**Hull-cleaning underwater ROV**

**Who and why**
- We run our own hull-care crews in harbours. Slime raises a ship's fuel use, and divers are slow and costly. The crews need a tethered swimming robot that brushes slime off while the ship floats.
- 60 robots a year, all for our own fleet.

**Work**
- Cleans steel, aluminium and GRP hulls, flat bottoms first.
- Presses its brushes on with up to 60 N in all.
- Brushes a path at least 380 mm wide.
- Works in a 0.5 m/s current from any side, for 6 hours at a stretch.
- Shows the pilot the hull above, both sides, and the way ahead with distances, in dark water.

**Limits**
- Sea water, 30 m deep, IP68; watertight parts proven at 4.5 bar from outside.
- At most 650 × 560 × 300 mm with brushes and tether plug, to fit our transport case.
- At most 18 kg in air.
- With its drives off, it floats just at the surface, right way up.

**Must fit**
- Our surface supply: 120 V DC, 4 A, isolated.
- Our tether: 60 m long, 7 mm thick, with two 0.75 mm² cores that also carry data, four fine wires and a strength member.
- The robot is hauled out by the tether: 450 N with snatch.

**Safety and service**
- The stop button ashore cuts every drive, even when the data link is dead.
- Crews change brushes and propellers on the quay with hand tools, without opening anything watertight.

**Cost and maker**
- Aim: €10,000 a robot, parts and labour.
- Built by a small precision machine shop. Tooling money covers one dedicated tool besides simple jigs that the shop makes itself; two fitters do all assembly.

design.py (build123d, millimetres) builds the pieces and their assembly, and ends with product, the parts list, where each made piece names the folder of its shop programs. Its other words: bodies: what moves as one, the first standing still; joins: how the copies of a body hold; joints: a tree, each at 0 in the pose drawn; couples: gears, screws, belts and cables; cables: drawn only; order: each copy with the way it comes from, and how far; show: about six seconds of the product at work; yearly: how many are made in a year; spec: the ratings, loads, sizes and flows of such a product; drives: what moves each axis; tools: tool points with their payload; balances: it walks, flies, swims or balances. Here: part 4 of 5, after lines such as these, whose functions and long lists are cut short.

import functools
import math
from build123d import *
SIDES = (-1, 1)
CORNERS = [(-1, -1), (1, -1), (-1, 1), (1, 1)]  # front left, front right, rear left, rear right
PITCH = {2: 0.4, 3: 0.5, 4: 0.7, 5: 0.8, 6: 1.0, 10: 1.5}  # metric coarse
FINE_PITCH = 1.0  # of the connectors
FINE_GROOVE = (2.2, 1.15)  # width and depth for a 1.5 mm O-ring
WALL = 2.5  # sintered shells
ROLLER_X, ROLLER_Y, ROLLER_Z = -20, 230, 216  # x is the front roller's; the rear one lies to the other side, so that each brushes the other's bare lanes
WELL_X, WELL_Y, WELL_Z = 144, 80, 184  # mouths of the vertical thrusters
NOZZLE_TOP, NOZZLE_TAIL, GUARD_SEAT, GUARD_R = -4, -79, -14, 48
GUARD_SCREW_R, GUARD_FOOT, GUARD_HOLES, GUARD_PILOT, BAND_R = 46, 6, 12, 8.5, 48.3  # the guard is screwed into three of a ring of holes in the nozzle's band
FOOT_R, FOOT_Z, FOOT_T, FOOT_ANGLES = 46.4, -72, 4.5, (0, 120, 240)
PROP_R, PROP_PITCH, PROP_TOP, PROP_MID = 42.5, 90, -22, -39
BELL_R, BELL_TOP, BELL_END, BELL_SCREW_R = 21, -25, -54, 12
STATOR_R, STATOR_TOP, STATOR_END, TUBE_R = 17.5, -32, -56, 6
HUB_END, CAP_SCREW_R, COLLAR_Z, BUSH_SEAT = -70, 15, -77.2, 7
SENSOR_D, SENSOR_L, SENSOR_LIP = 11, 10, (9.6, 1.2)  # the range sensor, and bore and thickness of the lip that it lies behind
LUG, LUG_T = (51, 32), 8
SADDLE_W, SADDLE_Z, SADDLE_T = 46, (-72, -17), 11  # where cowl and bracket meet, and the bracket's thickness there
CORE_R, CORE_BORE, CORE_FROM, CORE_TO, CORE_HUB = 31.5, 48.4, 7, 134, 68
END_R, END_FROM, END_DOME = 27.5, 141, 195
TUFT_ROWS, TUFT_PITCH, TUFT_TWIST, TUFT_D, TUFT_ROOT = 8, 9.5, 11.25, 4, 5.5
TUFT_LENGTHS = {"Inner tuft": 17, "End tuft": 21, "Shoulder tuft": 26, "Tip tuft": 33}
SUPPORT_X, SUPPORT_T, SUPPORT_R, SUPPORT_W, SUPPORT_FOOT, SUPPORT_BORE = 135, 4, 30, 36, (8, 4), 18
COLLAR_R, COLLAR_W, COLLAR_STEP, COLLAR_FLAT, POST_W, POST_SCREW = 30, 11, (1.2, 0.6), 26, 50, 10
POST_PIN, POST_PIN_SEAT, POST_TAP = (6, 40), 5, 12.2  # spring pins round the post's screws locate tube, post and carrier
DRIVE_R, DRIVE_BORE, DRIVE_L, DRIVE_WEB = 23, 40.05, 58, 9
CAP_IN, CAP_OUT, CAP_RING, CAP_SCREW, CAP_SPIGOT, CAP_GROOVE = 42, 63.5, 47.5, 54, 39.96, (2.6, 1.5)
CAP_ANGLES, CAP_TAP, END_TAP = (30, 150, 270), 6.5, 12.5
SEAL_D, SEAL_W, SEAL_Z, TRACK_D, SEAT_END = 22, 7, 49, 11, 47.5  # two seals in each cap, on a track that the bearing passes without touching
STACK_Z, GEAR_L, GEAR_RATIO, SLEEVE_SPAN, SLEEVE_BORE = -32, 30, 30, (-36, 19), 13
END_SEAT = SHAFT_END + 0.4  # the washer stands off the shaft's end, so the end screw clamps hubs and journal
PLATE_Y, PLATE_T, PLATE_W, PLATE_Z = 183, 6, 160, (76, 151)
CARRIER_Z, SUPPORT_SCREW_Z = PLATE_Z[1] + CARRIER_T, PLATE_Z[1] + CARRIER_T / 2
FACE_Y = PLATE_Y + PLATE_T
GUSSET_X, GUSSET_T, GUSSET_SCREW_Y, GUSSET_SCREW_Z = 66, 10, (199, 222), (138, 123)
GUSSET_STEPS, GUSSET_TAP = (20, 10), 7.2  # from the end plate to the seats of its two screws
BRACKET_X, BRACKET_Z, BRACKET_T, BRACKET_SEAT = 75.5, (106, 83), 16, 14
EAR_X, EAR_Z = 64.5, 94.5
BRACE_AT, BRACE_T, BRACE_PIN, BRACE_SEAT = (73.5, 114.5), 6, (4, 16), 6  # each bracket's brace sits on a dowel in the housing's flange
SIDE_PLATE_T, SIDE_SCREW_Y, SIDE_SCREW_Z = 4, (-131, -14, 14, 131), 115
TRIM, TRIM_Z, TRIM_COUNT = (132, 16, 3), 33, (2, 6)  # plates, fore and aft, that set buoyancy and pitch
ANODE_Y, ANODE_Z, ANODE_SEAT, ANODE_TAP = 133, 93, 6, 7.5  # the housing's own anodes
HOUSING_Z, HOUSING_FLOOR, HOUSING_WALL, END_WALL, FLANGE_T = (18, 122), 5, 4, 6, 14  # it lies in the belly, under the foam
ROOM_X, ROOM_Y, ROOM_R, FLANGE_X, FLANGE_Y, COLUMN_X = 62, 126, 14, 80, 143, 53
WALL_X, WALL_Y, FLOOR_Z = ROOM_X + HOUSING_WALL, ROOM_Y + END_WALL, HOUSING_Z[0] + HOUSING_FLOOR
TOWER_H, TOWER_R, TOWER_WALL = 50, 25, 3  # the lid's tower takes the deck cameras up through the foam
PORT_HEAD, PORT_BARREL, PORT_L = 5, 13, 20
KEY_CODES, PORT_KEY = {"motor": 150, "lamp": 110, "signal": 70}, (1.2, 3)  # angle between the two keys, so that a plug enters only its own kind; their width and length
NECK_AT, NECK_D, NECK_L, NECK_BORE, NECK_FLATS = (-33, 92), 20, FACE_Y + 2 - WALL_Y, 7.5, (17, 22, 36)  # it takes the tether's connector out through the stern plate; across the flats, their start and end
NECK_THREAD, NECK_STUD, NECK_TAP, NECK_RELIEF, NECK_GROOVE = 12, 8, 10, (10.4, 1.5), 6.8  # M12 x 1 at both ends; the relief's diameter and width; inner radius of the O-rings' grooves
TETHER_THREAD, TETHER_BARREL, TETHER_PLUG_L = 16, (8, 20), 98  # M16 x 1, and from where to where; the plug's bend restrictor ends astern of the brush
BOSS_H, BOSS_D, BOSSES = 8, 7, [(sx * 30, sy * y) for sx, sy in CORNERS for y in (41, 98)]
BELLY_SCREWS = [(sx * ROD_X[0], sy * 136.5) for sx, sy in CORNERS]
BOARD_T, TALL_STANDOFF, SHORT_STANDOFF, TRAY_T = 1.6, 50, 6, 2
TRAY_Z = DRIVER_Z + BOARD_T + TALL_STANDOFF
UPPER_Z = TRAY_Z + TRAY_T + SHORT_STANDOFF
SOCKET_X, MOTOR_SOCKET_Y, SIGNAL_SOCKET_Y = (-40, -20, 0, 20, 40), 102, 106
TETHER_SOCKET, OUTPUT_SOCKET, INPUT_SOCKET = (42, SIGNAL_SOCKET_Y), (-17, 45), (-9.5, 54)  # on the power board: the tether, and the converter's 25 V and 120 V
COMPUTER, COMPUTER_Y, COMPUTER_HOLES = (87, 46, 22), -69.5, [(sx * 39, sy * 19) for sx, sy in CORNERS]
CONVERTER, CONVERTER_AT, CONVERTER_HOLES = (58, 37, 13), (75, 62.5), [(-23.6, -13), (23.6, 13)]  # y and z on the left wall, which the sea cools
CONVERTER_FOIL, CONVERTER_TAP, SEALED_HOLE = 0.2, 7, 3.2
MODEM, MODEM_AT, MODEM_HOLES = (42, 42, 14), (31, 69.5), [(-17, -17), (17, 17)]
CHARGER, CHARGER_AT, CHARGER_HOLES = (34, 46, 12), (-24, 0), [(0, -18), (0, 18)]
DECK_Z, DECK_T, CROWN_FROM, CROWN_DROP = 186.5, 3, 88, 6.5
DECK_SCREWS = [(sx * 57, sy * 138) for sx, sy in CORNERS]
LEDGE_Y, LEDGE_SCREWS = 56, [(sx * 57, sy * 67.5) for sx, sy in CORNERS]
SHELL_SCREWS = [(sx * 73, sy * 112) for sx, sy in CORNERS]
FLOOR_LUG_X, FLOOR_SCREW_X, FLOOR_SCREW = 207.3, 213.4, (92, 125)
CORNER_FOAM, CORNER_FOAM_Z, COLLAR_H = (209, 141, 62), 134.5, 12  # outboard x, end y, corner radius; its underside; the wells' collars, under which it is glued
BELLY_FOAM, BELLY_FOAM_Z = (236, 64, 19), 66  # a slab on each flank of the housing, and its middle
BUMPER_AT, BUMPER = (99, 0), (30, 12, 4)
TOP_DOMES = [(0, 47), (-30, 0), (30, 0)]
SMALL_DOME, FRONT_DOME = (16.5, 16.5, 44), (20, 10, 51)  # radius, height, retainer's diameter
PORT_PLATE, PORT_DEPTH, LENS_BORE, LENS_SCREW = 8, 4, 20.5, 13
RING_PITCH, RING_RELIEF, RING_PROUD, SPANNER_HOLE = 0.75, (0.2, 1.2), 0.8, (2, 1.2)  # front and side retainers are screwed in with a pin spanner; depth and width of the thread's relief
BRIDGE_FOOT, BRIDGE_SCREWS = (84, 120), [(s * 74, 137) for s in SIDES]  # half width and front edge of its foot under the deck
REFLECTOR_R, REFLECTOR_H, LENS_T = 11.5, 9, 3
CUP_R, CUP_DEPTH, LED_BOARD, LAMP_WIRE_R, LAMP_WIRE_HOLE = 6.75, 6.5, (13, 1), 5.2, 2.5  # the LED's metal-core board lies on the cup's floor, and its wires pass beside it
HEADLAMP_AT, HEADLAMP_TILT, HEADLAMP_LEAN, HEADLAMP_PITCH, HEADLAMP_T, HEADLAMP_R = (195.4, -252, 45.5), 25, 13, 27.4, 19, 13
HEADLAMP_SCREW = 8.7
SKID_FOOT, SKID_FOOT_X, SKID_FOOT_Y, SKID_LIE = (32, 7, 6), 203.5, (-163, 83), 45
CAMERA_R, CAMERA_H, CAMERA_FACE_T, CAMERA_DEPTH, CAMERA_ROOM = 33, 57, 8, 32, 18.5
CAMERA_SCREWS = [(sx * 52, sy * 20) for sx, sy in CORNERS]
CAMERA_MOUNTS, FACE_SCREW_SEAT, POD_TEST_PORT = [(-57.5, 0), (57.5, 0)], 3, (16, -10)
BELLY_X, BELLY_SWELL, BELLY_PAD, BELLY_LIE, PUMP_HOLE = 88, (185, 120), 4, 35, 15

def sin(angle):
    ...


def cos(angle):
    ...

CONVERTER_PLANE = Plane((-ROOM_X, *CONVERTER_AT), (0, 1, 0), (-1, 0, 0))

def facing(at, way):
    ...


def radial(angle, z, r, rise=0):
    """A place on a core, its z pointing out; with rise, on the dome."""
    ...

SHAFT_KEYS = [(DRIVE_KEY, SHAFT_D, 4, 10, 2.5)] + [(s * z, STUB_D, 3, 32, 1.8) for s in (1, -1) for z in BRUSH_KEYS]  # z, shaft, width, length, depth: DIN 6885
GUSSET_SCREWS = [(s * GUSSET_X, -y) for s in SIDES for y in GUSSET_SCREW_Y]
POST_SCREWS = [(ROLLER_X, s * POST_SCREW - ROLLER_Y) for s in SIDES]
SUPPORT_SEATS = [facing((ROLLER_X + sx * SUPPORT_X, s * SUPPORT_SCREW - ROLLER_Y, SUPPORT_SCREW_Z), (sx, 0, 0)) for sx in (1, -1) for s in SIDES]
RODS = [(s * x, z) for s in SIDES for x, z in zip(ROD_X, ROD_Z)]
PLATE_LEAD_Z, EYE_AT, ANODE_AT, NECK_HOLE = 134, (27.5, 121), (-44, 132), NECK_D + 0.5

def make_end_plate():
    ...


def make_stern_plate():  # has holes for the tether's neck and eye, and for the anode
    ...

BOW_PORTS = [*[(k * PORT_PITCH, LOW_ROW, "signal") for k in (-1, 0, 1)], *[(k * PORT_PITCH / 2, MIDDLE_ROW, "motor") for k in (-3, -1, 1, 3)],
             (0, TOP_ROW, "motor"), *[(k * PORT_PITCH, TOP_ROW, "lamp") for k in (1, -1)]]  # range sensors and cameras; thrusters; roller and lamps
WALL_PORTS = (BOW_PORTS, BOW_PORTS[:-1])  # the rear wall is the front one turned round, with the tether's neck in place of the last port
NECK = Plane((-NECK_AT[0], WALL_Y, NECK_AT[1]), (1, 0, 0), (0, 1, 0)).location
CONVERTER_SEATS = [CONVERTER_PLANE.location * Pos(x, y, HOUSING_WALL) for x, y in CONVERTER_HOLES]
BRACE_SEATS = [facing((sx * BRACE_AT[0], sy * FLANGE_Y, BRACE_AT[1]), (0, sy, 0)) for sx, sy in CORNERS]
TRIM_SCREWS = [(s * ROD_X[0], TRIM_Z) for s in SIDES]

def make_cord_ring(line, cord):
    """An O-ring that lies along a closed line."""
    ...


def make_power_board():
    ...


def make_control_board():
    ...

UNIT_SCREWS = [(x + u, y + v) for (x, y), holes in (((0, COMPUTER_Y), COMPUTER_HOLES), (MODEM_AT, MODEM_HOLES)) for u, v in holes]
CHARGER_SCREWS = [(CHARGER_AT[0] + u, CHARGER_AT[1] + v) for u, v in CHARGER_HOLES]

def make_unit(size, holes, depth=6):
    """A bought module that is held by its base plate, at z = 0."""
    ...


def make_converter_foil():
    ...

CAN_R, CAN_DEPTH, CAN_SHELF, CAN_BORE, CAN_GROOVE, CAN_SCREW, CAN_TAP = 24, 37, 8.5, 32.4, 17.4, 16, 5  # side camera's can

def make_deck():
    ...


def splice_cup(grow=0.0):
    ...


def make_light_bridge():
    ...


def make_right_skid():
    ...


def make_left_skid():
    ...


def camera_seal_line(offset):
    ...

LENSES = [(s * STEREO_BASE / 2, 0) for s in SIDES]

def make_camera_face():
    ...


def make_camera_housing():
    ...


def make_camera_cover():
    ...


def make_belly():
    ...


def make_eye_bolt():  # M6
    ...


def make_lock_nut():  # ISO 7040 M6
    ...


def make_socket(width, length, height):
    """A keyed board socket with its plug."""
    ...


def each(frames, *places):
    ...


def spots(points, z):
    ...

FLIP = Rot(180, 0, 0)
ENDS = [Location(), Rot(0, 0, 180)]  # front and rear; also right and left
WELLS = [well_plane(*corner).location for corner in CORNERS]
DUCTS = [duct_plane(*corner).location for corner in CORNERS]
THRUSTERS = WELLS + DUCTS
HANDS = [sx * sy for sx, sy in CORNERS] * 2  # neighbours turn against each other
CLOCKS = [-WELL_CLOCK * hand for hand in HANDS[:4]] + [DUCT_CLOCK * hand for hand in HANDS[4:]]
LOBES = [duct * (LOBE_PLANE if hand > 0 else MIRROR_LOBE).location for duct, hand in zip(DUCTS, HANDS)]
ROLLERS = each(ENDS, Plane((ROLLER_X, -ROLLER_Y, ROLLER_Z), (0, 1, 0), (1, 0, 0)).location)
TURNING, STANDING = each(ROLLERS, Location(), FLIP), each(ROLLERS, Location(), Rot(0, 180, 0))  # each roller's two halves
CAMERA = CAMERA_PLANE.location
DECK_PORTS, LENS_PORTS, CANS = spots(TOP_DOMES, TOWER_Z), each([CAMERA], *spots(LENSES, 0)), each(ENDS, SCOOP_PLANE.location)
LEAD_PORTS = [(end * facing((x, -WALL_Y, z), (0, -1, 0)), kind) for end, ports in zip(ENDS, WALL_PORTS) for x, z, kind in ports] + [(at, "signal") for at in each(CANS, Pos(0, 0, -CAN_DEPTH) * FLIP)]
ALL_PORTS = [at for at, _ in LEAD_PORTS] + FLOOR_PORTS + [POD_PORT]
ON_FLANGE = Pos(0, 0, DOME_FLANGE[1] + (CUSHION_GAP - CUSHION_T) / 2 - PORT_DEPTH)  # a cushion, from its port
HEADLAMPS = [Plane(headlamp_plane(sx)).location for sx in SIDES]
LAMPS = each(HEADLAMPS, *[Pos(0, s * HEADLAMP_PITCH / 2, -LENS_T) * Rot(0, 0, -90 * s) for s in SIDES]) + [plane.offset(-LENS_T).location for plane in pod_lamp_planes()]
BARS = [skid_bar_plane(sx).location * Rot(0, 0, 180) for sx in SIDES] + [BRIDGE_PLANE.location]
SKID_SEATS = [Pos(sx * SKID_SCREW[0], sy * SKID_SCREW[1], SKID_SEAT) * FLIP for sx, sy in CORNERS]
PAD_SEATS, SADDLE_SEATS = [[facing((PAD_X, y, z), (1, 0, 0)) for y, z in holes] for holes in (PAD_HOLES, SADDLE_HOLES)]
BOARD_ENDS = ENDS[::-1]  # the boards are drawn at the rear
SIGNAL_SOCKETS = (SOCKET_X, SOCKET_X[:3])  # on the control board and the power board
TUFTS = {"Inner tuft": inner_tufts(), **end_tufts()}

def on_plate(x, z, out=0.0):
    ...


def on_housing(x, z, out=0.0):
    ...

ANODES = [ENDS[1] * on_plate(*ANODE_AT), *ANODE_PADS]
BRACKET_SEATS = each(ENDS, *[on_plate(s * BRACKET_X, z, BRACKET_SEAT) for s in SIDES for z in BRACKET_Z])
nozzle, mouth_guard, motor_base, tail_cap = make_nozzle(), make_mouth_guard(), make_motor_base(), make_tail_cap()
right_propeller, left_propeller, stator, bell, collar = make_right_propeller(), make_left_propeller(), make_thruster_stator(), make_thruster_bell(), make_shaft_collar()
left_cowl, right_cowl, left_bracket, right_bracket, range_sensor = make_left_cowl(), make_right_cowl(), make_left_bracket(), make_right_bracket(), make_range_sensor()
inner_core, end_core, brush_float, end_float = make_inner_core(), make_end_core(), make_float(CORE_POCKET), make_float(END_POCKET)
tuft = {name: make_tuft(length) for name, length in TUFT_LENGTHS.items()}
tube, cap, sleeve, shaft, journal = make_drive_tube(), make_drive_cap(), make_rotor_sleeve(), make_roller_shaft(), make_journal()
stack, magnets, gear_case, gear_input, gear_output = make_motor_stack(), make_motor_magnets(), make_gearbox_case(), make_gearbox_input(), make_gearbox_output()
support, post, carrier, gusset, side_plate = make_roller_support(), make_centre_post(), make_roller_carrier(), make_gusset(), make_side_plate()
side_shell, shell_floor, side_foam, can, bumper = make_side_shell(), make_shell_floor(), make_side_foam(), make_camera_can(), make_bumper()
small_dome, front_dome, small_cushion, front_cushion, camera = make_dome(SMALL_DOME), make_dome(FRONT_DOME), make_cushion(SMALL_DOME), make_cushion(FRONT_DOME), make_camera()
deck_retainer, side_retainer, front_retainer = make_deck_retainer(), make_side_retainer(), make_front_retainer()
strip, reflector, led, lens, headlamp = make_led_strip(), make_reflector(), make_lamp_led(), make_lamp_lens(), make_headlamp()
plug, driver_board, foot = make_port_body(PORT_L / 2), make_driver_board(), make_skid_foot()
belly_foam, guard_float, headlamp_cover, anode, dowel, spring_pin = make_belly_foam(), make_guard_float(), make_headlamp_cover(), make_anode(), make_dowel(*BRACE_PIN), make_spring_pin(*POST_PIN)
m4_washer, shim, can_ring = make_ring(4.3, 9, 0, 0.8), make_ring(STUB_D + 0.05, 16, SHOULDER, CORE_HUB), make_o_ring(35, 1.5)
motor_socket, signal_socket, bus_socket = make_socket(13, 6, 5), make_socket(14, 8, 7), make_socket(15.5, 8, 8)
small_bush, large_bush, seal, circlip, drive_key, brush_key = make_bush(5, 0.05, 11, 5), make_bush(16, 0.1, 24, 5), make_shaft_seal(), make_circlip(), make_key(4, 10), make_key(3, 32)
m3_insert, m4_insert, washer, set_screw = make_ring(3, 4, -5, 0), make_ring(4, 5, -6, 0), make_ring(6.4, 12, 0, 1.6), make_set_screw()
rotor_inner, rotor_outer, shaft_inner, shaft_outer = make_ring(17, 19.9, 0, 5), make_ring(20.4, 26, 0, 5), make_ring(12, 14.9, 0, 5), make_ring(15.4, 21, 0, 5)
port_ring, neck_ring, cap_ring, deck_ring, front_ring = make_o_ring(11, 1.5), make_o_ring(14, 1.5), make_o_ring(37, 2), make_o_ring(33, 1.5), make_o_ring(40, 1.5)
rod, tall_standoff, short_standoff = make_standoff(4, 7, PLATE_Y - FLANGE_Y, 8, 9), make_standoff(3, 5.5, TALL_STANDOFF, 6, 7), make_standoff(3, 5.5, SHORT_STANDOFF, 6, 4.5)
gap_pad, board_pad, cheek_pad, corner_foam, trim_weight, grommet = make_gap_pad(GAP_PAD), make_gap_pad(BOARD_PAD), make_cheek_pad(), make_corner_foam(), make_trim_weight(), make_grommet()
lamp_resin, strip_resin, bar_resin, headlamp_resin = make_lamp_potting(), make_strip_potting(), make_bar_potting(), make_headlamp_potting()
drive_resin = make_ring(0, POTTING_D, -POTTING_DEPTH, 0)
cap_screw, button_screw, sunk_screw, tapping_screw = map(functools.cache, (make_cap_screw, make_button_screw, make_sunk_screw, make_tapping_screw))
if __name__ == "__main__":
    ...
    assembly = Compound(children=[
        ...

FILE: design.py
        CONVERTER_PLANE.location * make_converter_foil(),  # Converter foil-1
        CONVERTER_PLANE.location * Pos(0, 0, -CONVERTER_FOIL) * make_unit(CONVERTER, CONVERTER_HOLES, CONVERTER_TAP),  # Tether converter-1
        *[at * button_screw(3, 10) for at in CONVERTER_SEATS],  # Converter screw
        Pos(*MODEM_AT, TRAY_Z) * make_unit(MODEM, MODEM_HOLES),  # Tether modem-1
        Pos(*CHARGER_AT, TRAY_Z + TRAY_T) * FLIP * make_unit(CHARGER, CHARGER_HOLES),  # Charger-1
        *[at * button_screw(3, 6) for at in spots(UNIT_SCREWS, TRAY_Z + TRAY_T) + each(spots(CHARGER_SCREWS, TRAY_Z), FLIP)],  # Unit screw
        *[at * short_standoff for at in spots(BOSSES, TRAY_Z + TRAY_T)],  # Short standoff
        BOARD_ENDS[0] * Pos(0, 0, UPPER_Z) * make_control_board(),  # Control board-1
        BOARD_ENDS[1] * Pos(0, 0, UPPER_Z) * make_power_board(),  # Power board-1
        *[end * Pos(x, SIGNAL_SOCKET_Y, UPPER_Z + BOARD_T) * signal_socket for end, row in zip(BOARD_ENDS, SIGNAL_SOCKETS) for x in row],  # Signal socket
        Pos(*TETHER_SOCKET, UPPER_Z + BOARD_T) * make_socket(14, 10, 9),  # Tether socket-1
        Pos(*OUTPUT_SOCKET, UPPER_Z + BOARD_T) * make_socket(10.5, 5.5, 8),  # Converter socket-1
        *[at * button_screw(3, 5) for at in spots(BOSSES, UPPER_Z + BOARD_T)],  # Board screw
        *[at * rod for at in each(ENDS, *[facing((x, -FLANGE_Y, z), (0, -1, 0)) for x, z in RODS])],  # Frame rod
        make_end_plate(),  # End plate-1
        ENDS[1] * make_stern_plate(),  # Stern plate-1
        *[at * sunk_screw(4, 12) for at in each(ENDS, *[on_plate(x, z) for x, z in RODS])],  # Rod screw
        ENDS[1] * on_plate(*EYE_AT) * Rot(0, 0, 90) * make_eye_bolt(),  # Tether eye-1
        ENDS[1] * on_plate(*EYE_AT, -PLATE_T) * FLIP * make_lock_nut(),  # Eye nut-1
        *[end * on_housing(0, TRIM_Z, k * TRIM[2]) * trim_weight for end, count in zip(ENDS, TRIM_COUNT) for k in range(count)],  # Trim weight
        *[on_housing(x, z, TRIM_COUNT[0] * TRIM[2]) * cap_screw(4, 12) for x, z in TRIM_SCREWS],  # Bow trim screw
        *[ENDS[1] * on_housing(x, z, TRIM_COUNT[1] * TRIM[2]) * cap_screw(4, 25) for x, z in TRIM_SCREWS],  # Trim screw
        *[at * grommet for at in each(ENDS, on_plate(0, PLATE_LEAD_Z) * Rot(0, 0, 90), Pos(ROLLER_X, -ROLLER_Y, PLATE_Z[1] + PLATE_T))],  # Grommet
        *[at * anode for at in ANODES],  # Anode
        *[at * cap_screw(4, 12) for at in each(ANODES, Pos(0, 0, ANODE_SEAT))],  # Anode screw
        *[at * nozzle for at in THRUSTERS],  # Nozzle
        *[at * Rot(0, 0, clock) * mouth_guard for at, clock in zip(THRUSTERS, CLOCKS)],  # Mouth guard
        *[at * guard_float for at in THRUSTERS],  # Guard float
        *[at * Rot(0, 0, clock + a) * Pos(GUARD_SCREW_R, 0, GUARD_SEAT + GUARD_FOOT) * tapping_screw(2.2, 13) for at, clock in zip(THRUSTERS, CLOCKS) for a in FOOT_ANGLES],  # Guard screw
        *[at * motor_base for at in THRUSTERS],  # Motor base
        *[at * tail_cap for at in THRUSTERS],  # Tail cap
        *[at * stator for at in THRUSTERS],  # Thruster stator
        *[at * bell for at in THRUSTERS],  # Thruster bell
        *[at * right_propeller for at, hand in zip(THRUSTERS, HANDS) if hand > 0],  # Right propeller
        *[at * left_propeller for at, hand in zip(THRUSTERS, HANDS) if hand < 0],  # Left propeller
        *[at * button_screw(3, 8) for at in each(THRUSTERS, *[Pos(s * BELL_SCREW_R, 0, PROP_TOP) for s in SIDES])],  # Propeller screw
        *[at * small_bush for at in each(THRUSTERS, Pos(0, 0, STATOR_TOP), Pos(0, 0, HUB_END) * FLIP)],  # Thruster bush
        *[at * collar for at in each(THRUSTERS, Rot(0, 0, 60) * Pos(0, 0, COLLAR_Z))],  # Shaft collar
        *[at * set_screw for at in each(THRUSTERS, radial(60, COLLAR_Z + 3, 5.48))],  # Collar screw
        *[at * tapping_screw(2.9, 9.5) for at in each(THRUSTERS, *[Pos(0, s * CAP_SCREW_R, HUB_END - 2.5) * FLIP for s in SIDES])],  # Tail screw
        *[at * tapping_screw(2.2, 13) for at in each(THRUSTERS, *[Rot(0, 0, a) * Pos(FOOT_R, 0, FOOT_Z - FOOT_T) * FLIP for a in FOOT_ANGLES])],  # Foot screw
        *[at * m3_insert for at in each(THRUSTERS, *PAD_SEATS)],  # Pad insert
        *[at * side_plate for at in ENDS],  # Side plate
        *[at * Pos(0, 0, SIDE_PLATE_T) * sunk_screw(3, 10) for at in each(WELLS, *PAD_SEATS)],  # Well screw
        *[at * cap_screw(4, 12) for at in each(ENDS, *[facing((FLANGE_X + SIDE_PLATE_T, y, SIDE_SCREW_Z), (1, 0, 0)) for y in SIDE_SCREW_Y])],  # Side plate screw
        *[at * left_cowl for at in (DUCTS[0], DUCTS[3])],  # Left cowl
        *[at * right_cowl for at in (DUCTS[1], DUCTS[2])],  # Right cowl
        *[at * left_bracket for at in ENDS],  # Left bracket
        *[at * right_bracket for at in ENDS],  # Right bracket
        *[at * range_sensor for at in each(LOBES, Pos(0, 0, -SENSOR_LIP[1]))],  # Range sensor
        *[at * m3_insert for at in each(DUCTS, *SADDLE_SEATS)],  # Saddle insert
        *[at * Pos(0, 0, SADDLE_T) * cap_screw(3, 16) for at in each(DUCTS, *PAD_SEATS, *SADDLE_SEATS)],  # Duct screw
        *[at * Pos(LUG[0], hand * LUG[1], 3.5 - LUG_T) * tapping_screw(2.9, 13) for at, hand in zip(DUCTS, HANDS)],  # Lug screw
        *[at * dowel for at in each(BRACE_SEATS, Pos(0, 0, -BRACE_SEAT))],  # Brace pin
        *[at * m4_washer for at in BRACKET_SEATS],  # Bracket washer
        *[at * cap_screw(4, 20) for at in each(BRACKET_SEATS, Pos(0, 0, 0.8))],  # Bracket screw
        *[at * tube for at in ROLLERS],  # Drive tube
        *[at * drive_resin for at in each(ROLLERS, facing((0, -COLLAR_FLAT, 0), (0, -1, 0)))],  # Drive potting
        *[at * cap for at in STANDING],  # Drive cap
        *[at * cap_ring for at in each(STANDING, Pos(0, 0, CAP_RING))],  # Drive cap seal
        *[at * sunk_screw(3, 8) for at in each(STANDING, *[radial(a, CAP_SCREW, DRIVE_R - 0.1) for a in CAP_ANGLES])],  # Drive cap screw
        *[at * seal for at in each(STANDING, Pos(0, 0, SEAL_Z), Pos(0, 0, SEAL_Z + SEAL_W))],  # Shaft seal
        *[at * shaft_outer for at in each(STANDING, Pos(0, 0, CAP_IN))],  # Shaft bearing outer
        *[at * shaft_inner for at in each(STANDING, Pos(0, 0, CAP_IN))],  # Shaft bearing inner
        *[at * circlip for at in each(TURNING, Pos(0, 0, CAP_IN - 1))],  # Circlip
        *[at * rotor_outer for at in each(STANDING, Pos(0, 0, DRIVE_WEB - 5))],  # Rotor bearing outer
        *[at * rotor_inner for at in each(STANDING, Pos(0, 0, DRIVE_WEB - 5))],  # Rotor bearing inner
        *[at * sleeve for at in ROLLERS],  # Rotor sleeve
        *[at * stack for at in each(ROLLERS, Pos(0, 0, STACK_Z))],  # Roller stator
        *[at * magnets for at in each(ROLLERS, Pos(0, 0, STACK_Z))],  # Roller rotor
        *[at * gear_case for at in ROLLERS],  # Gearbox case
        *[at * gear_input for at in ROLLERS],  # Gearbox input
        *[at * gear_output for at in ROLLERS],  # Gearbox output
        *[at * shaft for at in ROLLERS],  # Roller shaft
        *[at * drive_key for at in each(ROLLERS, *[Pos(d / 2 - depth, 0, z) for z, d, _, _, depth in SHAFT_KEYS[:1]])],  # Drive key
        *[at * brush_key for at in each(ROLLERS, *[Pos(d / 2 - depth, 0, z) for z, d, _, _, depth in SHAFT_KEYS[1:]])],  # Brush key
        *[at * inner_core for at in TURNING],  # Inner core
        *[at * shim for at in TURNING],  # Hub shim
        *[at * brush_float for at in each(TURNING, Pos(0, 0, CORE_TO))],  # Brush float
        *[at * end_float for at in each(TURNING, Pos(0, 0, END_FROM) * FLIP)],  # End float
        *[at * journal for at in TURNING],  # Journal
        *[at * end_core for at in TURNING],  # End core
        *[at * washer for at in each(TURNING, Pos(0, 0, END_SEAT))],  # End washer
        *[at * cap_screw(6, 12) for at in each(TURNING, Pos(0, 0, END_SEAT + 1.6))],  # End screw
        *[at * tuft["Inner tuft"] for at in each(TURNING, *TUFTS["Inner tuft"])],  # Inner tuft
        *[at * tuft["End tuft"] for at in each(TURNING, *TUFTS["End tuft"])],  # End tuft
        *[at * tuft["Shoulder tuft"] for at in each(TURNING, *TUFTS["Shoulder tuft"])],  # Shoulder tuft
        *[at * tuft["Tip tuft"] for at in each(TURNING, *TUFTS["Tip tuft"])],  # Tip tuft
        *[at * support for at in STANDING],  # Roller support
        *[at * large_bush for at in each(STANDING, Pos(0, 0, SUPPORT_X + SUPPORT_T))],  # Support bush
        *[at * post for at in ROLLERS],  # Centre post
        *[at * carrier for at in ENDS],  # Roller carrier
        *[at * spring_pin for at in each(ENDS, *spots(POST_SCREWS, CARRIER_Z - POST_PIN_SEAT + 0.5))],  # Post pin
        *[at * FLIP * sunk_screw(4, 50) for at in each(ENDS, *spots(POST_SCREWS, PLATE_Z[1]))],  # Post screw
        *[at * cap_screw(4, 10) for at in each(each(ENDS, *SUPPORT_SEATS), Pos(0, 0, SUPPORT_T))],  # Support screw
        *[at * gusset for at in each(ENDS, *[Pos(s * GUSSET_X, -FACE_Y, PLATE_Z[1]) for s in SIDES])],  # Gusset
        *[at * sunk_screw(4, 14) for at in each(ENDS, *spots(GUSSET_SCREWS, CARRIER_Z))],  # Carrier screw
        *[at * cap_screw(4, 25) for at in each(ENDS, *[on_plate(s * GUSSET_X, GUSSET_SCREW_Z[0], GUSSET_STEPS[0]) for s in SIDES])],  # Upper gusset screw
        *[at * cap_screw(4, 16) for at in each(ENDS, *[on_plate(s * GUSSET_X, GUSSET_SCREW_Z[1], GUSSET_STEPS[1]) for s in SIDES])],  # Lower gusset screw
        *[at * side_shell for at in ENDS],  # Side shell
        *[at * shell_floor for at in ENDS],  # Shell floor
        *[at * side_foam for at in ENDS],  # Side foam
        *[at * corner_foam for at in each(ENDS, Pos(0, 0, CORNER_FOAM_Z), Pos(0, 0, WELL_Z - COLLAR_H) * FLIP)],  # Corner foam
        *[at * tapping_screw(2.9, 13) for at in each(ENDS, *[facing((FLOOR_SCREW_X, s * FLOOR_SCREW[0], FLOOR_SCREW[1]), (1, 0, 0)) for s in SIDES])],  # Floor screw
        *[at * can for at in CANS],  # Camera can
        *[at * cap_screw(3, 8) for at in each(CANS, *[Pos(s * CAN_SCREW, 0, -CAN_DEPTH - WALL - 1) * FLIP for s in SIDES])],  # Can screw
        *[at * bumper for at in each(ENDS, Pos(BUMPER_AT[0], 0, DECK_Z - 1))],  # Bumper
        *[at * m3_insert for at in spots(LEDGE_SCREWS, DECK_Z - DECK_T)],  # Ledge insert
        *[at * button_screw(4, 12) for at in spots(SHELL_SCREWS, DECK_Z - DECK_T)],  # Shell screw
        make_deck(),  # Deck-1
        *[at * sunk_screw(3, 16) for at in spots(DECK_SCREWS, DECK_Z)],  # Deck screw
        *[at * sunk_screw(3, 8) for at in spots(LEDGE_SCREWS, DECK_Z)],  # Ledge screw
        make_light_bridge(),  # Light bridge-1
        splice_cup(),  # Bridge potting-1
        *[at * sunk_screw(4, 12) for at in spots(BRIDGE_SCREWS, DECK_Z - DECK_T)],  # Bridge screw
        *[at * strip for at in BARS],  # LED strip
        *[at * strip_resin for at in BARS],  # Strip potting
        *[at * bar_resin for at in BARS],  # Bar potting
        *[at * reflector for at in LAMPS],  # Reflector
        *[at * led for at in each(LAMPS, Pos(0, 0, -CUP_DEPTH))],  # Lamp LED
        *[at * lens for at in LAMPS[4:]],  # Lamp lens
        *[at * lamp_resin for at in LAMPS],  # Lamp potting
        *[at * headlamp for at in HEADLAMPS],  # Headlamp
        *[at * headlamp_cover for at in each(HEADLAMPS, Pos(0, 0, -LENS_T))],  # Headlamp cover
        *[at * headlamp_resin for at in HEADLAMPS],  # Headlamp potting
        *[at * m3_insert for at in each(HEADLAMPS, *[Pos(s * HEADLAMP_SCREW, 0, -HEADLAMP_T) for s in SIDES])],  # Headlamp insert
        *[at * cap_screw(3, 20) for at in each(HEADLAMPS, *[Pos(s * HEADLAMP_SCREW, 0, -LENS_T) for s in SIDES])],  # Headlamp screw
        Rot(0, 0, SKID_LIE) * make_left_skid(),  # Left skid-1
        Rot(0, 0, -SKID_LIE) * make_right_skid(),  # Right skid-1
        *[Pos(sx * SKID_FOOT_X, y) * foot for y in SKID_FOOT_Y for sx in SIDES],  # Skid foot
        *[at * m4_insert for at in SKID_SEATS],  # Skid insert
        *[at * cap_screw(4, 20) for at in each(SKID_SEATS, Pos(0, 0, 14))],  # Skid screw
        CAMERA * make_camera_face(),  # Camera face-1
        CAMERA * make_camera_housing(),  # Camera housing-1
        CAMERA * Pos(0, 0, -CAMERA_FACE_T - FINE_GROOVE[1] / 2) * make_cord_ring(camera_seal_line(0), 1.5),  # Camera seal-1
        *[at * front_ring for at in each(LENS_PORTS, Pos(0, 0, -PORT_DEPTH - FINE_GROOVE[1] / 2))],  # Front dome seal
        *[at * front_dome for at in each(LENS_PORTS, Pos(0, 0, -PORT_DEPTH))],  # Front dome
        *[at * front_cushion for at in each(LENS_PORTS, ON_FLANGE)],  # Front cushion
        *[at * front_retainer for at in each(LENS_PORTS, Pos(0, 0, -PORT_DEPTH))],  # Front retainer
        *[CAMERA * at * FLIP * cap_screw(3, 25) for at in spots(CAMERA_SCREWS, FACE_SCREW_SEAT - CAMERA_DEPTH)],  # Face screw
        make_camera_cover(),  # Camera cover-1
        *[CAMERA * at * FLIP * cap_screw(4, 12) for at in spots(CAMERA_MOUNTS, -CAMERA_DEPTH - 3)],  # Pod screw
        *[on_plate(s * EAR_X, EAR_Z, BRACKET_T - 1) * cap_screw(4, 20) for s in SIDES],  # Ear screw
        Rot(-BELLY_LIE, 0, 0) * make_belly(),  # Belly-1
        *[at * belly_foam for at in each(ENDS, Plane.YZ.offset(WALL_X).location * Pos(0, BELLY_FOAM_Z))],  # Belly foam
        *[at * FLIP * button_screw(4, 12) for at in spots(BELLY_SCREWS, HOUSING_Z[0] - BELLY_PAD)],  # Belly screw
    ])


def made(name, material, finish, **more):
    return {name: {"folder": name.lower().replace(" ", "_"), "material": material, "finish": finish, **more}}


def bought(names, what, finish="stainless steel", **more):
    return {name: {"bought": what, "finish": finish, **more} for name in names.split(", ")}


def thread(d, start, end, male=False, pitch=None):
    return {"male": male, "d": d, "pitch": pitch or PITCH[d], "from": list(start), "to": list(end)}


def standoff(name, what, material, grams, d, length, stud, depth):
    return bought(name, what, material.removesuffix(" 316"), material=material, grams=grams, threads=[thread(d, (0, 0, 0), (0, 0, -stud), True), thread(d, (0, 0, length), (0, 0, length - depth))])


def unit(name, what, grams, holes, depth=6):
    return bought(name, what, "black anodised", material="aluminium", grams=grams, threads=[thread(3, (x, y, 0), (x, y, -depth)) for x, y in holes])


def keyed_pair(kind, poles):
    """A bulkhead connector and its plug. The pigtail's contacts are pushed into their board plug inside the housing."""
    (connector, plug), what = KEYED_NAMES[kind], f"M10 x 1, {poles}, keys {KEY_CODES[kind]} degrees apart, 60 V"
    return {**bought(connector, f"underwater bulkhead connector {what}, tight to 30 bar when open, with pigtail", ANODISED, material="aluminium", grams=6,
                     threads=PORT_THREAD + [thread(10, (0, 0, PORT_HEAD), (0, 0, PORT_BARREL), True, FINE_PITCH)]),
            **bought(plug, f"underwater cable plug with locking sleeve {what}, moulded onto its lead", "black rubber", material="aluminium and polyurethane", grams=3,
                     threads=[thread(10, (0, 0, PORT_HEAD), (0, 0, PORT_BARREL + 1), pitch=FINE_PITCH)])}


def ring_thread(dome, at=None):
    """Of a retainer or, at a place, of its seat."""
    span = [(*at, z) for z in (0, RING_RELIEF[1] - PORT_DEPTH)] if at else [(0, 0, z) for z in (PORT_DEPTH + RING_PROUD, 0)]
    return thread(dome[2], *span, not at, RING_PITCH)


ALUMINIUM, ANODISED, GREY, BLACK, A4 = "aluminium 6061-T6", "black anodised", "#56565a paint", "#141416 plastic", "stainless steel 316"
THRUSTER_MOTOR = "flooded brushless outrunner motor 3520, 200 KV, 22 V 12 A, 0.5 N m, potted stator, shaft 5"
ROLLER_MOTOR = "frameless brushless motor kit 4008 with Hall board, bore 17, 24 V, 0.1 N m at 5 A, 0.2 N m peak"
GEARBOX = "hollow-shaft planetary gearbox 40 mm, three stages, 30:1, bore 12, 3 N m rated, 4.5 N m peak"
PORT_THREAD = [thread(10, (0, 0, 0), (0, 0, -END_WALL), True, FINE_PITCH)]
KEYED_NAMES = {"motor": ("Bulkhead connector", "Lead plug"), "lamp": ("Lamp connector", "Lamp plug"), "signal": ("Signal connector", "Signal plug")}
NECK_MALE = thread(NECK_THREAD, (0, 0, 0), (0, 0, -NECK_STUD), True, FINE_PITCH)
BUSH_GRADE = "PPS with solid lubricant"  # an underwater grade: it takes up 0.1 % of water
PIECES = {}

for entry in [
    made("Housing", ALUMINIUM, ANODISED, threads=[thread(NECK_THREAD, NECK.position, (NECK * Pos(0, 0, -END_WALL)).position, pitch=FINE_PITCH)]),
    made("Tether neck", ALUMINIUM, ANODISED, threads=[NECK_MALE, thread(NECK_THREAD, (0, 0, NECK_L), (0, 0, NECK_L - NECK_TAP), pitch=FINE_PITCH)]),
    made("Lid", ALUMINIUM, ANODISED), made("End plate", ALUMINIUM, ANODISED), made("Stern plate", ALUMINIUM, ANODISED),
    made("Side plate", ALUMINIUM, ANODISED), made("Tray", "aluminium 5052-H32", "aluminium"), made("Grille", "aluminium 5052-H32", "dark grey anodised"),
    made("Deck retainer", ALUMINIUM, "aluminium"), made("Side retainer", ALUMINIUM, ANODISED, threads=[ring_thread(SMALL_DOME)]),
    made("Front retainer", ALUMINIUM, ANODISED, threads=[ring_thread(FRONT_DOME)]), made("Camera face", ALUMINIUM, ANODISED, threads=[ring_thread(FRONT_DOME, at) for at in LENSES]),
    made("Camera housing", ALUMINIUM, ANODISED), made("Camera can", ALUMINIUM, ANODISED, threads=[ring_thread(SMALL_DOME, (0, 0))]), made("Headlamp", ALUMINIUM, ANODISED), made("Reflector", ALUMINIUM, "polished aluminium"),
    made("Roller carrier", ALUMINIUM, ANODISED), made("Gusset", ALUMINIUM, ANODISED), made("Roller support", ALUMINIUM, ANODISED), made("Centre post", ALUMINIUM, ANODISED),
    made("Drive tube", ALUMINIUM, "grey anodised"), made("Drive cap", ALUMINIUM, "grey anodised"), made("Rotor sleeve", ALUMINIUM, "aluminium"),
    *[made(name, A4, "stainless steel") for name in ("Roller shaft", "Journal", "Trim weight")], made("Inner core", "PP", BLACK), made("End core", "PP", BLACK),
    made("Nozzle", "PC", BLACK), *[made(name, "PA12", BLACK) for name in ("Mouth guard", "Motor base", "Tail cap", "Right propeller", "Left propeller", "Left bracket", "Right bracket")],
    *[made(name, "PA12", GREY) for name in ("Left cowl", "Right cowl", "Side shell", "Shell floor", "Deck", "Light bridge", "Camera cover", "Belly")],
    *[made(name, "PA12", "#2c2d33 paint") for name in ("Left skid", "Right skid")],
    *[made(name, "foam", "dark grey foam") for name in ("Deck foam", "Belly foam", "Side foam", "Corner foam", "Brush float", "End float", "Guard float")],
    made("Battery pad", "foam", "black foam"), made("Cheek pad", "foam", "black foam"),
    *[made(name, "rubber EPDM", "black rubber") for name in ("Skid foot", "Bumper", "Small cushion", "Front cushion")],
    made("Lamp lens", "acrylic", "clear"), made("Headlamp cover", "acrylic", "clear"),
    made("Driver board", "FR4", "black"), made("Power board", "FR4", "black"), made("Control board", "FR4", "black"),
    bought("Thruster stator", THRUSTER_MOTOR, "black epoxy", material="iron and copper, potted", grams=85),
    bought("Thruster bell", THRUSTER_MOTOR, "black", material="coated steel and magnets", grams=65, threads=[thread(3, (s * BELL_SCREW_R, 0, BELL_TOP), (s * BELL_SCREW_R, 0, BELL_TOP - 5)) for s in SIDES]),
    bought("Roller stator", ROLLER_MOTOR, "copper", material="laminated silicon steel and copper", grams=61), bought("Roller rotor", ROLLER_MOTOR, "nickel", material="steel ring with neodymium magnets", grams=22.4),
    bought("Gearbox case", GEARBOX, "steel", material="steel", grams=115), bought("Gearbox input", GEARBOX, "steel", material="steel", grams=12), bought("Gearbox output", GEARBOX, "steel", material="steel", grams=45),
    bought("Rotor bearing inner, Rotor bearing outer", "BEARING 6803", "steel"), bought("Shaft bearing inner, Shaft bearing outer", "BEARING 6801", "steel"),
    bought("Shaft seal", "rotary shaft seal 11 x 22 x 7, NBR, short lip for 10 bar, stainless spring", "black rubber", material="rubber", grams=4.1),
    bought("Thruster bush", "flanged plain bush 5 x 7 x 5, flange 11, plastic for use under water, bore 5.05 when fitted", "dark grey plastic", material=BUSH_GRADE, grams=0.22),
    bought("Support bush", "flanged plain bush 16 x 18 x 5, flange 24, plastic for use under water, bore 16.1 when fitted", "dark grey plastic", material=BUSH_GRADE, grams=0.7),
    bought("Shaft collar", "shaft collar DIN 705 A5, stainless", material=A4, grams=3, threads=[thread(3, (5, 0, 3), (2.5, 0, 3))]),
    bought("Circlip", "shaft circlip DIN 471 12 x 1, groove 11.5 x 1.1", "steel", material="spring steel", grams=0.5, flexible=True),
    bought("Drive key", "parallel key DIN 6885 A 4 x 4 x 10", "steel", material="steel C45", grams=1.1), bought("Brush key", "parallel key DIN 6885 A 3 x 3 x 32, stainless", material=A4, grams=2.2),
    *[bought(name, f"nylon bristle tuft 4 x {length}, 0.3 filament, stapled", "#8c8c92 plastic", material="nylon", grams=round(0.008 * (length + TUFT_ROOT), 2)) for name, length in TUFT_LENGTHS.items()],
    bought("Hub shim", "shim ring DIN 988 10 x 16 x 1, stainless", material=A4, grams=1), bought("Post pin", "slotted spring pin ISO 13337 6 x 40, light duty, stainless", material=A4, grams=3.7),
    keyed_pair("motor", "eight poles (three for 20 A)"), keyed_pair("lamp", "eight poles for 2 A"), keyed_pair("signal", "eight poles for 1 A"),
    bought("Tether connector", "underwater bulkhead connector M12 x 1 with barrel M16 x 1, six poles for 8 A, keyed, 250 V, tight to 30 bar when open, with pigtail", ANODISED, material="aluminium", grams=15,
           threads=[NECK_MALE, thread(TETHER_THREAD, *[(0, 0, z) for z in TETHER_BARREL], True, FINE_PITCH)]),
    bought("Tether plug", "underwater cable plug with locking sleeve M16 x 1 and bend restrictor, six shrouded poles for 8 A, keyed, 250 V, moulded onto the tether", "black rubber", material="aluminium and polyurethane", grams=17,
           threads=[thread(TETHER_THREAD, (0, 0, TETHER_BARREL[0]), (0, 0, TETHER_BARREL[1] + 1), pitch=FINE_PITCH)]),
    *[bought(name, f"sealing screw M3 x {length}, button head with O-ring, stainless", material=A4, grams=grams, threads=[thread(3, (0, 0, 0), (0, 0, -length), True)])
      for name, length, grams in (("Test screw", 5, 0.5), ("Converter screw", 10, 0.7))],
    bought("Penetrator", "compression cable penetrator M10 x 1.5 with rubber seal, cable 4 to 5 mm", ANODISED, material="aluminium", grams=9, threads=[thread(10, (0, 0, 0), (0, 0, -12), True)]),
    bought("Vent plug", "vacuum test and pressure relief plug M10 x 1", "red anodised", material="aluminium", grams=4.5, threads=PORT_THREAD),
    bought("Depth sensor", "depth sensor 30 bar, I2C, 3.3 V, M10 x 1", "red anodised", material="aluminium", grams=4.5, threads=PORT_THREAD),
    bought("Port nut", "aluminium bulkhead nut M10 x 1.5, 16 across flats", ANODISED, material="aluminium", grams=1.9, threads=[thread(10, (0, 0, 5), (0, 0, 0))]),
    bought("Port seal", "ORING 11x1.5", "black rubber"), bought("Neck seal", "ORING 14x1.5", "black rubber"), bought("Drive cap seal", "ORING 37x2", "black rubber"),
    bought("Deck dome seal", "ORING 33x1.5", "black rubber"), bought("Side dome seal", "ORING 35x1.5", "black rubber"), bought("Front dome seal", "ORING 40x1.5", "black rubber"),
    bought("Lid seal", "O-ring 238 x 2, NBR 70", "black rubber", material="rubber NBR", grams=3), bought("Camera seal", "O-ring 80 x 1.5, NBR 70", "black rubber", material="rubber NBR", grams=0.6),
    bought("Small dome", "glass dome port 33, flange 39", "clear", material="glass", grams=11), bought("Front dome", "glass dome port 40, flange 46", "clear", material="glass", grams=11),
    bought("Camera", "4K board camera with M12 fisheye lens, H.265 encoder and trigger input, 5 V 1 W", BLACK, material="plastic and glass", grams=14),
    bought("Range sensor", "potted underwater range sensor 11 mm, 5 V", BLACK, material="epoxy", grams=2),
    bought("LED strip", "metal-core LED strip 220 x 8, 40 LEDs, 24 V 6 W", "white", material="aluminium", grams=7),
    bought("Lamp LED", "power LED 7 x 7, 6 V 3 W, on an insulated metal-core board 13 mm with two solder pads", "#fff1dc plastic", material="aluminium and ceramic", grams=0.6),
    bought("Battery", "lithium-ion battery pack 6S3P 18650 of 30 A cells, 21.6 V 9 Ah, 90 A, with balancing protection board, 70 A fuse, ideal diode at its outlet, and a charge port with thermistor", "blue plastic",
           material="lithium cells", grams=900),
    unit("Charger", "buck-boost lithium charger module 6S, 24.6 V 2.5 A, ends at 0.25 A, with enable and thermistor inputs (5 to 45 C)", 30, CHARGER_HOLES),
    unit("Vision computer", "vision computer module on its carrier, 9 to 26 V 15 W", 130, COMPUTER_HOLES),
    unit("Tether converter", "isolated DC converter brick, 66 to 160 V in, 25 V 400 W out, current-limited", 85, CONVERTER_HOLES, CONVERTER_TAP),
    bought("Converter foil", "self-adhesive graphite thermal foil 58 x 37 x 0.2 for a converter brick, 0.6 K cm2/W", "dark grey", material="graphite", grams=0.5),
    unit("Tether modem", "power-line Ethernet modem, 7 to 28 V 3 W", 30, MODEM_HOLES),
    bought("Gap pad", "soft thermal gap pad 54 x 16 x 2.5, 6 W/m K, with a slip film on its outer face", "grey rubber", material="silicone rubber", grams=6.5),
    bought("Board pad", "soft thermal gap pad 88 x 14 x 10, 3 W/m K", "grey rubber", material="silicone rubber", grams=33),
    bought("Grommet", "split rubber grommet, bore 5, for a hole of 8 in 6 mm plate, EPDM", "black rubber", material="rubber EPDM", grams=0.5),
    *[bought(name + " potting", "two-part polyurethane potting resin", "black rubber", material="polyurethane resin", grams=grams)
      for name, grams in (("Strip", 4.2), ("Bridge", 3.5), ("Drive", 0.5), ("Headlamp", 1.7))],
    *[bought(name + " potting", "clear two-part optical potting resin for LEDs", "clear", material="polyurethane resin", grams=grams) for name, grams in (("Lamp", 1.4), ("Bar", 4))],
    bought("Motor socket", "keyed three-pole motor socket with plug, 15 A", "yellow plastic", material="nylon", grams=2),
    bought("Bus socket", "keyed two-pole power socket with plug, 60 A", "yellow plastic", material="nylon", grams=6),
    bought("Signal socket", "keyed eight-pole board socket with plug, 12 A", "white plastic", material="nylon", grams=1.5),
    bought("Tether socket", "keyed six-pole board socket with plug, 9 A, 250 V", "red plastic", material="nylon", grams=2.5),
    bought("Converter socket", "keyed two-pole power socket with plug, 30 A", "yellow plastic", material="nylon", grams=2),
    standoff("Frame rod", "male-female hexagon standoff M4 x 40 + 8, 7 across flats, stainless", A4, 13.5, 4, PLATE_Y - FLANGE_Y, 8, 9),
    standoff("Shell post", "male-female hexagon standoff M4 x 50 + 6, 7 across flats, anodised aluminium", "aluminium", 5.6, 4, TOWER_H, 6, 9),
    standoff("Deck post", "male-female hexagon standoff M3 x 50 + 6, 5.5 across flats, anodised aluminium", "aluminium", 3.5, 3, TOWER_H, 6, 9),
    standoff("Tall standoff", "male-female hexagon standoff M3 x 50 + 6, 5.5 across flats, aluminium", "aluminium", 3.5, 3, TALL_STANDOFF, 6, 7),
    standoff("Short standoff", "male-female hexagon standoff M3 x 6 + 6, 5.5 across flats, aluminium", "aluminium", 0.5, 3, SHORT_STANDOFF, 6, 4.5),
    bought("Tether eye", "eye bolt DIN 580 M6, stainless", material=A4, grams=45, threads=[thread(6, (0, 0, 0), (0, 0, -13), True)]), bought("Eye nut", "ISO7040 M6"),
    bought("Anode", "zinc button anode 22 x 10", "zinc", material="zinc", grams=22),
    bought("Pad insert, Saddle insert, Ledge insert, Headlamp insert", "INSERT M3x5"), bought("Skid insert", "INSERT M4x6"),
    # Machine screws are stainless, A4 in the wet, and have a nylon locking patch; wet ones go in with jointing compound; they are listed by their size alone
    bought("Collar screw", "ISO4026 M3x3"), bought("Brace pin", "ISO2338 4x16"), bought("Bracket washer", "ISO7089 M4"), bought("End washer", "ISO7089 M6"), bought("End screw", "ISO4762 M6x12"),
    bought("Tail screw", "TAPPING 2.9x9.5"), bought("Lug screw, Floor screw", "TAPPING 2.9x13"), bought("Foot screw, Guard screw", "TAPPING 2.2x13"),
    bought("Camera screw", "ISO4762 M2x6"), bought("Can screw", "ISO4762 M3x8"), bought("Duct screw", "ISO4762 M3x16"), bought("Headlamp screw", "ISO4762 M3x20"), bought("Face screw", "ISO4762 M3x25"),
    bought("Support screw", "ISO4762 M4x10", "blackened stainless steel"), bought("Side plate screw, Pod screw, Bow trim screw, Anode screw", "ISO4762 M4x12"), bought("Lower gusset screw", "ISO4762 M4x16"),
    bought("Bracket screw, Ear screw, Skid screw", "ISO4762 M4x20"), bought("Upper gusset screw, Trim screw", "ISO4762 M4x25"),
    bought("Grille screw, Board screw", "ISO7380 M3x5"), bought("Unit screw", "ISO7380 M3x6"), bought("Propeller screw", "ISO7380 M3x8"), bought("Shell screw, Belly screw", "ISO7380 M4x12", "blackened stainless steel"),
    bought("Retainer screw", "ISO10642 M2x6"), bought("Drive cap screw, Ledge screw", "ISO10642 M3x8"), bought("Well screw", "ISO10642 M3x10"), bought("Deck screw", "ISO10642 M3x16"),
    bought("Rod screw, Bridge screw", "ISO10642 M4x12"), bought("Carrier screw, Lid screw", "ISO10642 M4x14"), bought("Post screw", "ISO10642 M4x50"),
]:
    PIECES.update(entry)

# Copies, by the module that they belong to

def of(name, k=0, n=1):
    """The n copies of a piece in the module with index k."""
    return [f"{name}-{k * n + i + 1}" for i in range(n)]


def one(name, k=0):
    return f"{name}-{k + 1}"


def way(frame, v=(0, 0, 1)):
    return [round(c, 5) for c in (frame * Pos(*v)).position - frame.position]


def spot(frame, v=(0, 0, 0)):
    return [round(c, 3) for c in (frame * Pos(*v)).position]


def put(copies, source=None, travel=30):
    step = {"put": [copies] if isinstance(copies, str) else copies}
    return {**step, "from": list(source), "travel": travel} if source else step


def pour(copies):
    return {"put": copies, "in_place": "poured"}


def group(name, steps, source, travel):
    """Built aside, then put in."""
    return [{"group": name, "steps": steps}, put("@" + name, source, travel)]


UP, DOWN, AHEAD, ASTERN = (0, 0, 1), (0, 0, -1), (0, -1, 0), (0, 1, 0)
END_NAMES, OUTWARD = ("front", "rear"), (AHEAD, ASTERN)
THRUSTER_NAMES = [f"{'front' if sy < 0 else 'rear'} {'left' if sx < 0 else 'right'} {kind} thruster" for kind in ("vertical", "vectored") for sx, sy in CORNERS]
PORT_BODIES, PORT_PLUGS = [[one(KEYED_NAMES[kind][part], [other for _, other in LEAD_PORTS[:k]].count(kind)) for k, (_, kind) in enumerate(LEAD_PORTS)] for part in (0, 1)]
PORT_BODIES += ["Depth sensor-1", "Vent plug-1", "Penetrator-1"]
END_PORTS = [range(e * len(BOW_PORTS), e * len(BOW_PORTS) + len(ports)) for e, ports in enumerate(WALL_PORTS)]


def propeller_of(k):
    return one("Right propeller" if HANDS[k] > 0 else "Left propeller", HANDS[:k].count(HANDS[k]))


def handed(name, k):
    """The cowl or bracket at corner k."""
    return one(("Left " if HANDS[k] > 0 else "Right ") + name, k // 2)


def core_of(name, k):
    return one("Inner core" if name == "Inner tuft" else "End core", k)


def thruster_steps(k):
    frame, mouth, tail = THRUSTERS[k], way(THRUSTERS[k]), way(THRUSTERS[k], DOWN)
    upper, lower = of("Thruster bush", k, 2)
    return [put(of("Motor base", k)), put(upper, mouth, 10), put(lower, tail, 15), put(of("Thruster stator", k), mouth), put(of("Thruster bell", k), mouth, 55),
            put(of("Shaft collar", k), tail, 10), put(of("Collar screw", k), way(frame, (cos(60), sin(60), 0)), 5), put(propeller_of(k), mouth, 40), put(of("Propeller screw", k, 2), mouth, 12),
            put(of("Tail cap", k), tail, 15), put(of("Tail screw", k, 2), tail, 20), put(of("Nozzle", k), mouth, 70), put(of("Foot screw", k, 3), tail, 20),
            put(of("Pad insert", k, 4), way(frame, (1, 0, 0)), 10), *group(f"guard {k + 1}", [put(of("Mouth guard", k)), put(of("Guard float", k), tail, 25)], mouth, 25), put(of("Guard screw", k, 3), mouth, 20)]


def port_steps(ports):
    out = way(ALL_PORTS[ports[0]])
    return [put([one("Port seal", k) for k in ports], out), put([PORT_BODIES[k] for k in ports], out)]


def plug_step(ports):
    return put([PORT_PLUGS[k] for k in ports], way(ALL_PORTS[ports[0]]), 10)


def plug_row(e, z):
    return plug_step([k for k, (_, row, _) in zip(END_PORTS[e], WALL_PORTS[e]) if row == z])


def dome_steps(frame, kind, size, count, k=0, first=0):
    """The domes of a port plate, each between its O-ring and its cushion; first: the index of the first dome."""
    return [put(copies, way(frame), 25) for copies in (of(kind + " dome seal", k, count), *[[one(size + part, first + i) for i in range(count)] for part in (" dome", " cushion")], of(kind + " retainer", k, count))]


def camera_steps(cameras, source):
    return [put([one("Camera", k) for k in cameras], source, 20), put([screw for k in cameras for screw in of("Camera screw", k, 2)], source, 15)]


def lamp_steps(lamps):
    """Each lamp is potted solid, and then bonded into its socket."""
    capsule = lambda k, out: [put(of("Reflector", k)), put(of("Lamp LED", k), out, 15), pour(of("Lamp potting", k))]
    return [step for k in lamps for out in [way(LAMPS[k])] for step in group(f"lamp {k + 1}", capsule(k, out), out, 20)]


def bar_steps(k):
    return [put(of("LED strip", k), way(BARS[k]), 10), pour(of("Strip potting", k)), pour(of("Bar potting", k))]


def brush_steps(names, k):
    """A core, then its tufts, a line at a time as the tufting machine turns it."""
    lines = {}
    for name in names:
        for copy, place in zip(of(name, k, len(TUFTS[name])), TUFTS[name]):
            lines.setdefault(tuple(round(c, 3) + 0 for c in way(TURNING[k] * place)), []).append(copy)
    return [put(core_of(names[0], k))] + [put(line, out, 8) for out, line in lines.items()]


def roller_steps(e):
    frame, name = ROLLERS[e], END_NAMES[e]
    halves = [(2 * e, way(frame)), (2 * e + 1, way(frame, DOWN))]
    (_, plus), (_, minus), key = *halves, way(frame, (1, 0, 0))
    bearing = lambda kind, k: of(kind + " bearing inner", k) + of(kind + " bearing outer", k)
    steps = [put(of("Drive tube", e)), *group(name + " rotor shaft", [put(of("Rotor sleeve", e))] + [put(bearing("Rotor", k), out, 40) for k, out in halves], plus, 100),
             put(of("Roller rotor", e), minus, 45), put(of("Roller stator", e), minus, 45), pour(of("Drive potting", e)),
             put(of("Gearbox case", e) + of("Gearbox input", e) + of("Gearbox output", e), plus, 55),
             *group(name + " shaft", [put(of("Roller shaft", e)), put(of("Drive key", e), key, 10)], plus, 255)]
    for k, out in halves:
        inward = [-c for c in out]
        steps += [put(of("Circlip", k), out, 155), put(bearing("Shaft", k), out, 155),  # pressed by its inner ring
                  *group(f"drive cap {k + 1}", [put(of("Drive cap", k)), *[put(seal, out, 20) for seal in of("Shaft seal", k, 2)], put(of("Drive cap seal", k), inward, 10)], out, 155),  # with grease between the lips
                  *[put(screw, way(STANDING[k] * radial(a, 0, 0)), 12) for screw, a in zip(of("Drive cap screw", k, 3), CAP_ANGLES)], put(of("Test screw", k), out, 10),
                  put(of("Hub shim", k), out, 130), put(of("Brush key", k, 2), key, 10)]
    steps += [*group(name + " post", [put(of("Centre post", e)), put(of("Post pin", e, 2), DOWN, 45)], DOWN, 40),
              *group(name + " carrier", [put(of("Roller carrier", e)), put(one("Grommet", 2 * e + 1), UP, 10), put(of("Gusset", e, 2), DOWN), put(of("Carrier screw", e, 4), UP)], DOWN, 30),
              put(of("Post screw", e, 2), DOWN, 55)]
    for k, out in halves:  # as the brushes are changed on the robot
        steps += [*group(f"inner brush {k + 1}", [*brush_steps(["Inner tuft"], k), put(of("Brush float", k), out, 65)], out, 190), put(of("Journal", k), out, 60),
                  *group(f"support {k + 1}", [put(of("Roller support", k)), put(of("Support bush", k), out, 10)], out, 70), put(of("Support screw", k, 2), out, 15),
                  *group(f"end brush {k + 1}", [*brush_steps(list(TUFTS)[1:], k), put(of("End float", k), [-c for c in out], 55)], out, 55), put(of("End washer", k), out, 40), put(of("End screw", k), out, 50)]
    return steps


def side_steps(e):
    """Right, then left: two vertical thrusters on their plate, and the shell over them."""
    side, wells, out, normal = ("right", "left")[e], (1 - e, 3 - e), way(ENDS[e], (1, 0, 0)), way(CANS[e])
    port = [END_PORTS[1].stop + e]
    can = [put(of("Camera can", e)), *port_steps(port), *camera_steps([5 + e], normal), *dome_steps(CANS[e], "Side", "Small", 1, e, len(TOP_DOMES) + e)]
    plate = [put(of("Side plate", e))]
    for k in wells:
        plate += [*group(THRUSTER_NAMES[k], thruster_steps(k), out, 30), put(of("Well screw", k, 4), [-c for c in out], 15)]
    shell = [put(of("Side shell", e)), put([one("Ledge insert", k) for k in wells], UP, 10), put(of("Bumper", e), UP, 10), put(of("Corner foam", e, 2), [-c for c in out], 130),
             *group(side + " camera", can, normal, 40), put(of("Can screw", e, 2), [-c for c in normal], 12)]
    return [*group(side + " thrusters", plate, out, 40), put(of("Side plate screw", e, 4), out, 15), *group(side + " shell", shell, UP, 90), put([one("Shell screw", k) for k in wells], UP, 15), plug_step(port),
            *group(side + " float", [put(of("Shell floor", e)), put(of("Side foam", e), UP)], DOWN, 90), put(of("Floor screw", e, 2), out, 15)]


def duct_steps(k):
    mouth, pad = way(DUCTS[k]), way(DUCTS[k], (1, 0, 0))
    cowl = [put(handed("cowl", k)), put(of("Range sensor", k), way(LOBES[k], DOWN), 45), put(of("Skid insert", k), DOWN, 10), put(of("Saddle insert", k, 4), pad, 10)]
    return [*thruster_steps(4 + k), *group(f"cowl {k + 1}", cowl, mouth, 95), put(handed("bracket", k), pad, 25), put(of("Duct screw", k, 8), pad, 25), put(of("Lug screw", k), mouth, 20)]


def corner_steps(k):
    """A vectored thruster comes in from the side, and is pushed onto its dowel."""
    (sx, sy), name = CORNERS[k], THRUSTER_NAMES[4 + k]
    return [{"group": name, "steps": duct_steps(k)}, {"put": ["@" + name], "path": [[0, sy * (BRACE_PIN[1] - BRACE_SEAT + 1), 0], [sx * 160, 0, 0]]}]


def skid_steps(k):
    """The light bar's wires are drawn out at the nose and potted into the headlamp, whose lead is then drawn through the skid, plug first."""
    out = way(HEADLAMPS[k])
    return [put(("Left skid-1", "Right skid-1")[k]), put(of("Headlamp insert", k, 2), out, 10), *bar_steps(k), *group(f"headlamp {k + 1}", [put(of("Headlamp", k)), *lamp_steps((2 * k, 2 * k + 1)),
            put(of("Headlamp cover", k), out, 10), pour(of("Headlamp potting", k))], out, 20),
            put(of("Headlamp screw", k, 2), out, 25), put([one("Skid foot", k), one("Skid foot", k + 2)], DOWN, 10)]


DRIVERS, UPPER_BOARDS = of("Driver board", 0, 2), ["Control board-1", "Power board-1"]
SOCKETS = {one(name, k): board for name, boards in (("Motor socket", [board for board in DRIVERS for _ in SOCKET_X]), ("Bus socket", DRIVERS + ["Power board-1"] * 3),
                                                    ("Signal socket", [board for board, row in zip(UPPER_BOARDS, SIGNAL_SOCKETS) for _ in row]),
                                                    ("Tether socket", ["Power board-1"]), ("Converter socket", ["Power board-1"])) for k, board in enumerate(boards)}


def board_steps(boards):
    return [step for board in boards for step in group(board.lower(), [put(board), put([copy for copy, on in SOCKETS.items() if on == board], UP, 10)], UP, 110)]


def plate_steps(plate, e):
    return [put(of("Frame rod", e, 4), OUTWARD[e], 15), put(plate, OUTWARD[e], 30), put(of("Rod screw", e, 4), OUTWARD[e], 15)]


TRAY_UNITS = ["Vision computer-1", "Tether modem-1"]
FACE_OUT, FACE_IN = way(CAMERA), way(CAMERA, DOWN)
# Inside the housing each lead is plugged in at its lower end while that lies open, and on top of an upper board at the last; outside, every lead is plugged into the closed housing
# No lead is cut to fit or change a part: its plug passes the holes in motor base, carrier, skid, shell and foam, and the lead is laid into cowl, post, plates and belly from the side
ORDER = [
    put("Housing-1"), *[step for e in (0, 1) for step in (*port_steps(END_PORTS[e]), put(of("Brace pin", e, 2), OUTWARD[e], 10))], *port_steps([len(LEAD_PORTS), len(LEAD_PORTS) + 1]),
    *[put(copy, ASTERN, 15) for copy in ("Neck seal-1", "Tether neck-1", "Neck seal-2", "Tether connector-1")],
    *[put(one(name, 1 + e), (s, 0, 0), 20) for e, s in enumerate(SIDES) for name in ("Anode", "Anode screw")],
    put(of("Board pad", 0, 2), UP, 110), *board_steps(DRIVERS),
    {"group": "converter", "steps": [put("Tether converter-1"), put("Converter foil-1", (-1, 0, 0), 5)]}, {"put": ["@converter"], "path": [[5, 0, 0], [0, 0, 85]]}, put(of("Converter screw", 0, 2), (-1, 0, 0), 15),
    *[put(of("Belly foam", e), way(ENDS[e], (1, 0, 0))) for e in (0, 1)], put(of("Tall standoff", 0, 8), UP, 100),
    *group("battery", [put("Battery-1"), *[put(of("Cheek pad", e), way(ENDS[e], (1, 0, 0)), 10) for e in (0, 1)]], UP, 110),
    *group("tray", [put("Tray-1"), put(TRAY_UNITS + ["Battery pad-1"], DOWN), put(of("Unit screw", 0, len(UNIT_SCREWS)), UP, 10),
                    put("Charger-1", UP), put([one("Unit screw", len(UNIT_SCREWS) + k) for k in range(len(CHARGER_SCREWS))], DOWN, 10),
                    *[put(of("Gap pad", k), (sx, 0, 0), 5) for k, (sx, _) in enumerate(CORNERS)]], UP, 70), put(of("Short standoff", 0, 8), UP, 50),
    *board_steps(UPPER_BOARDS), put(of("Board screw", 0, 8), UP, 40), put("Lid seal-1", UP, 10),
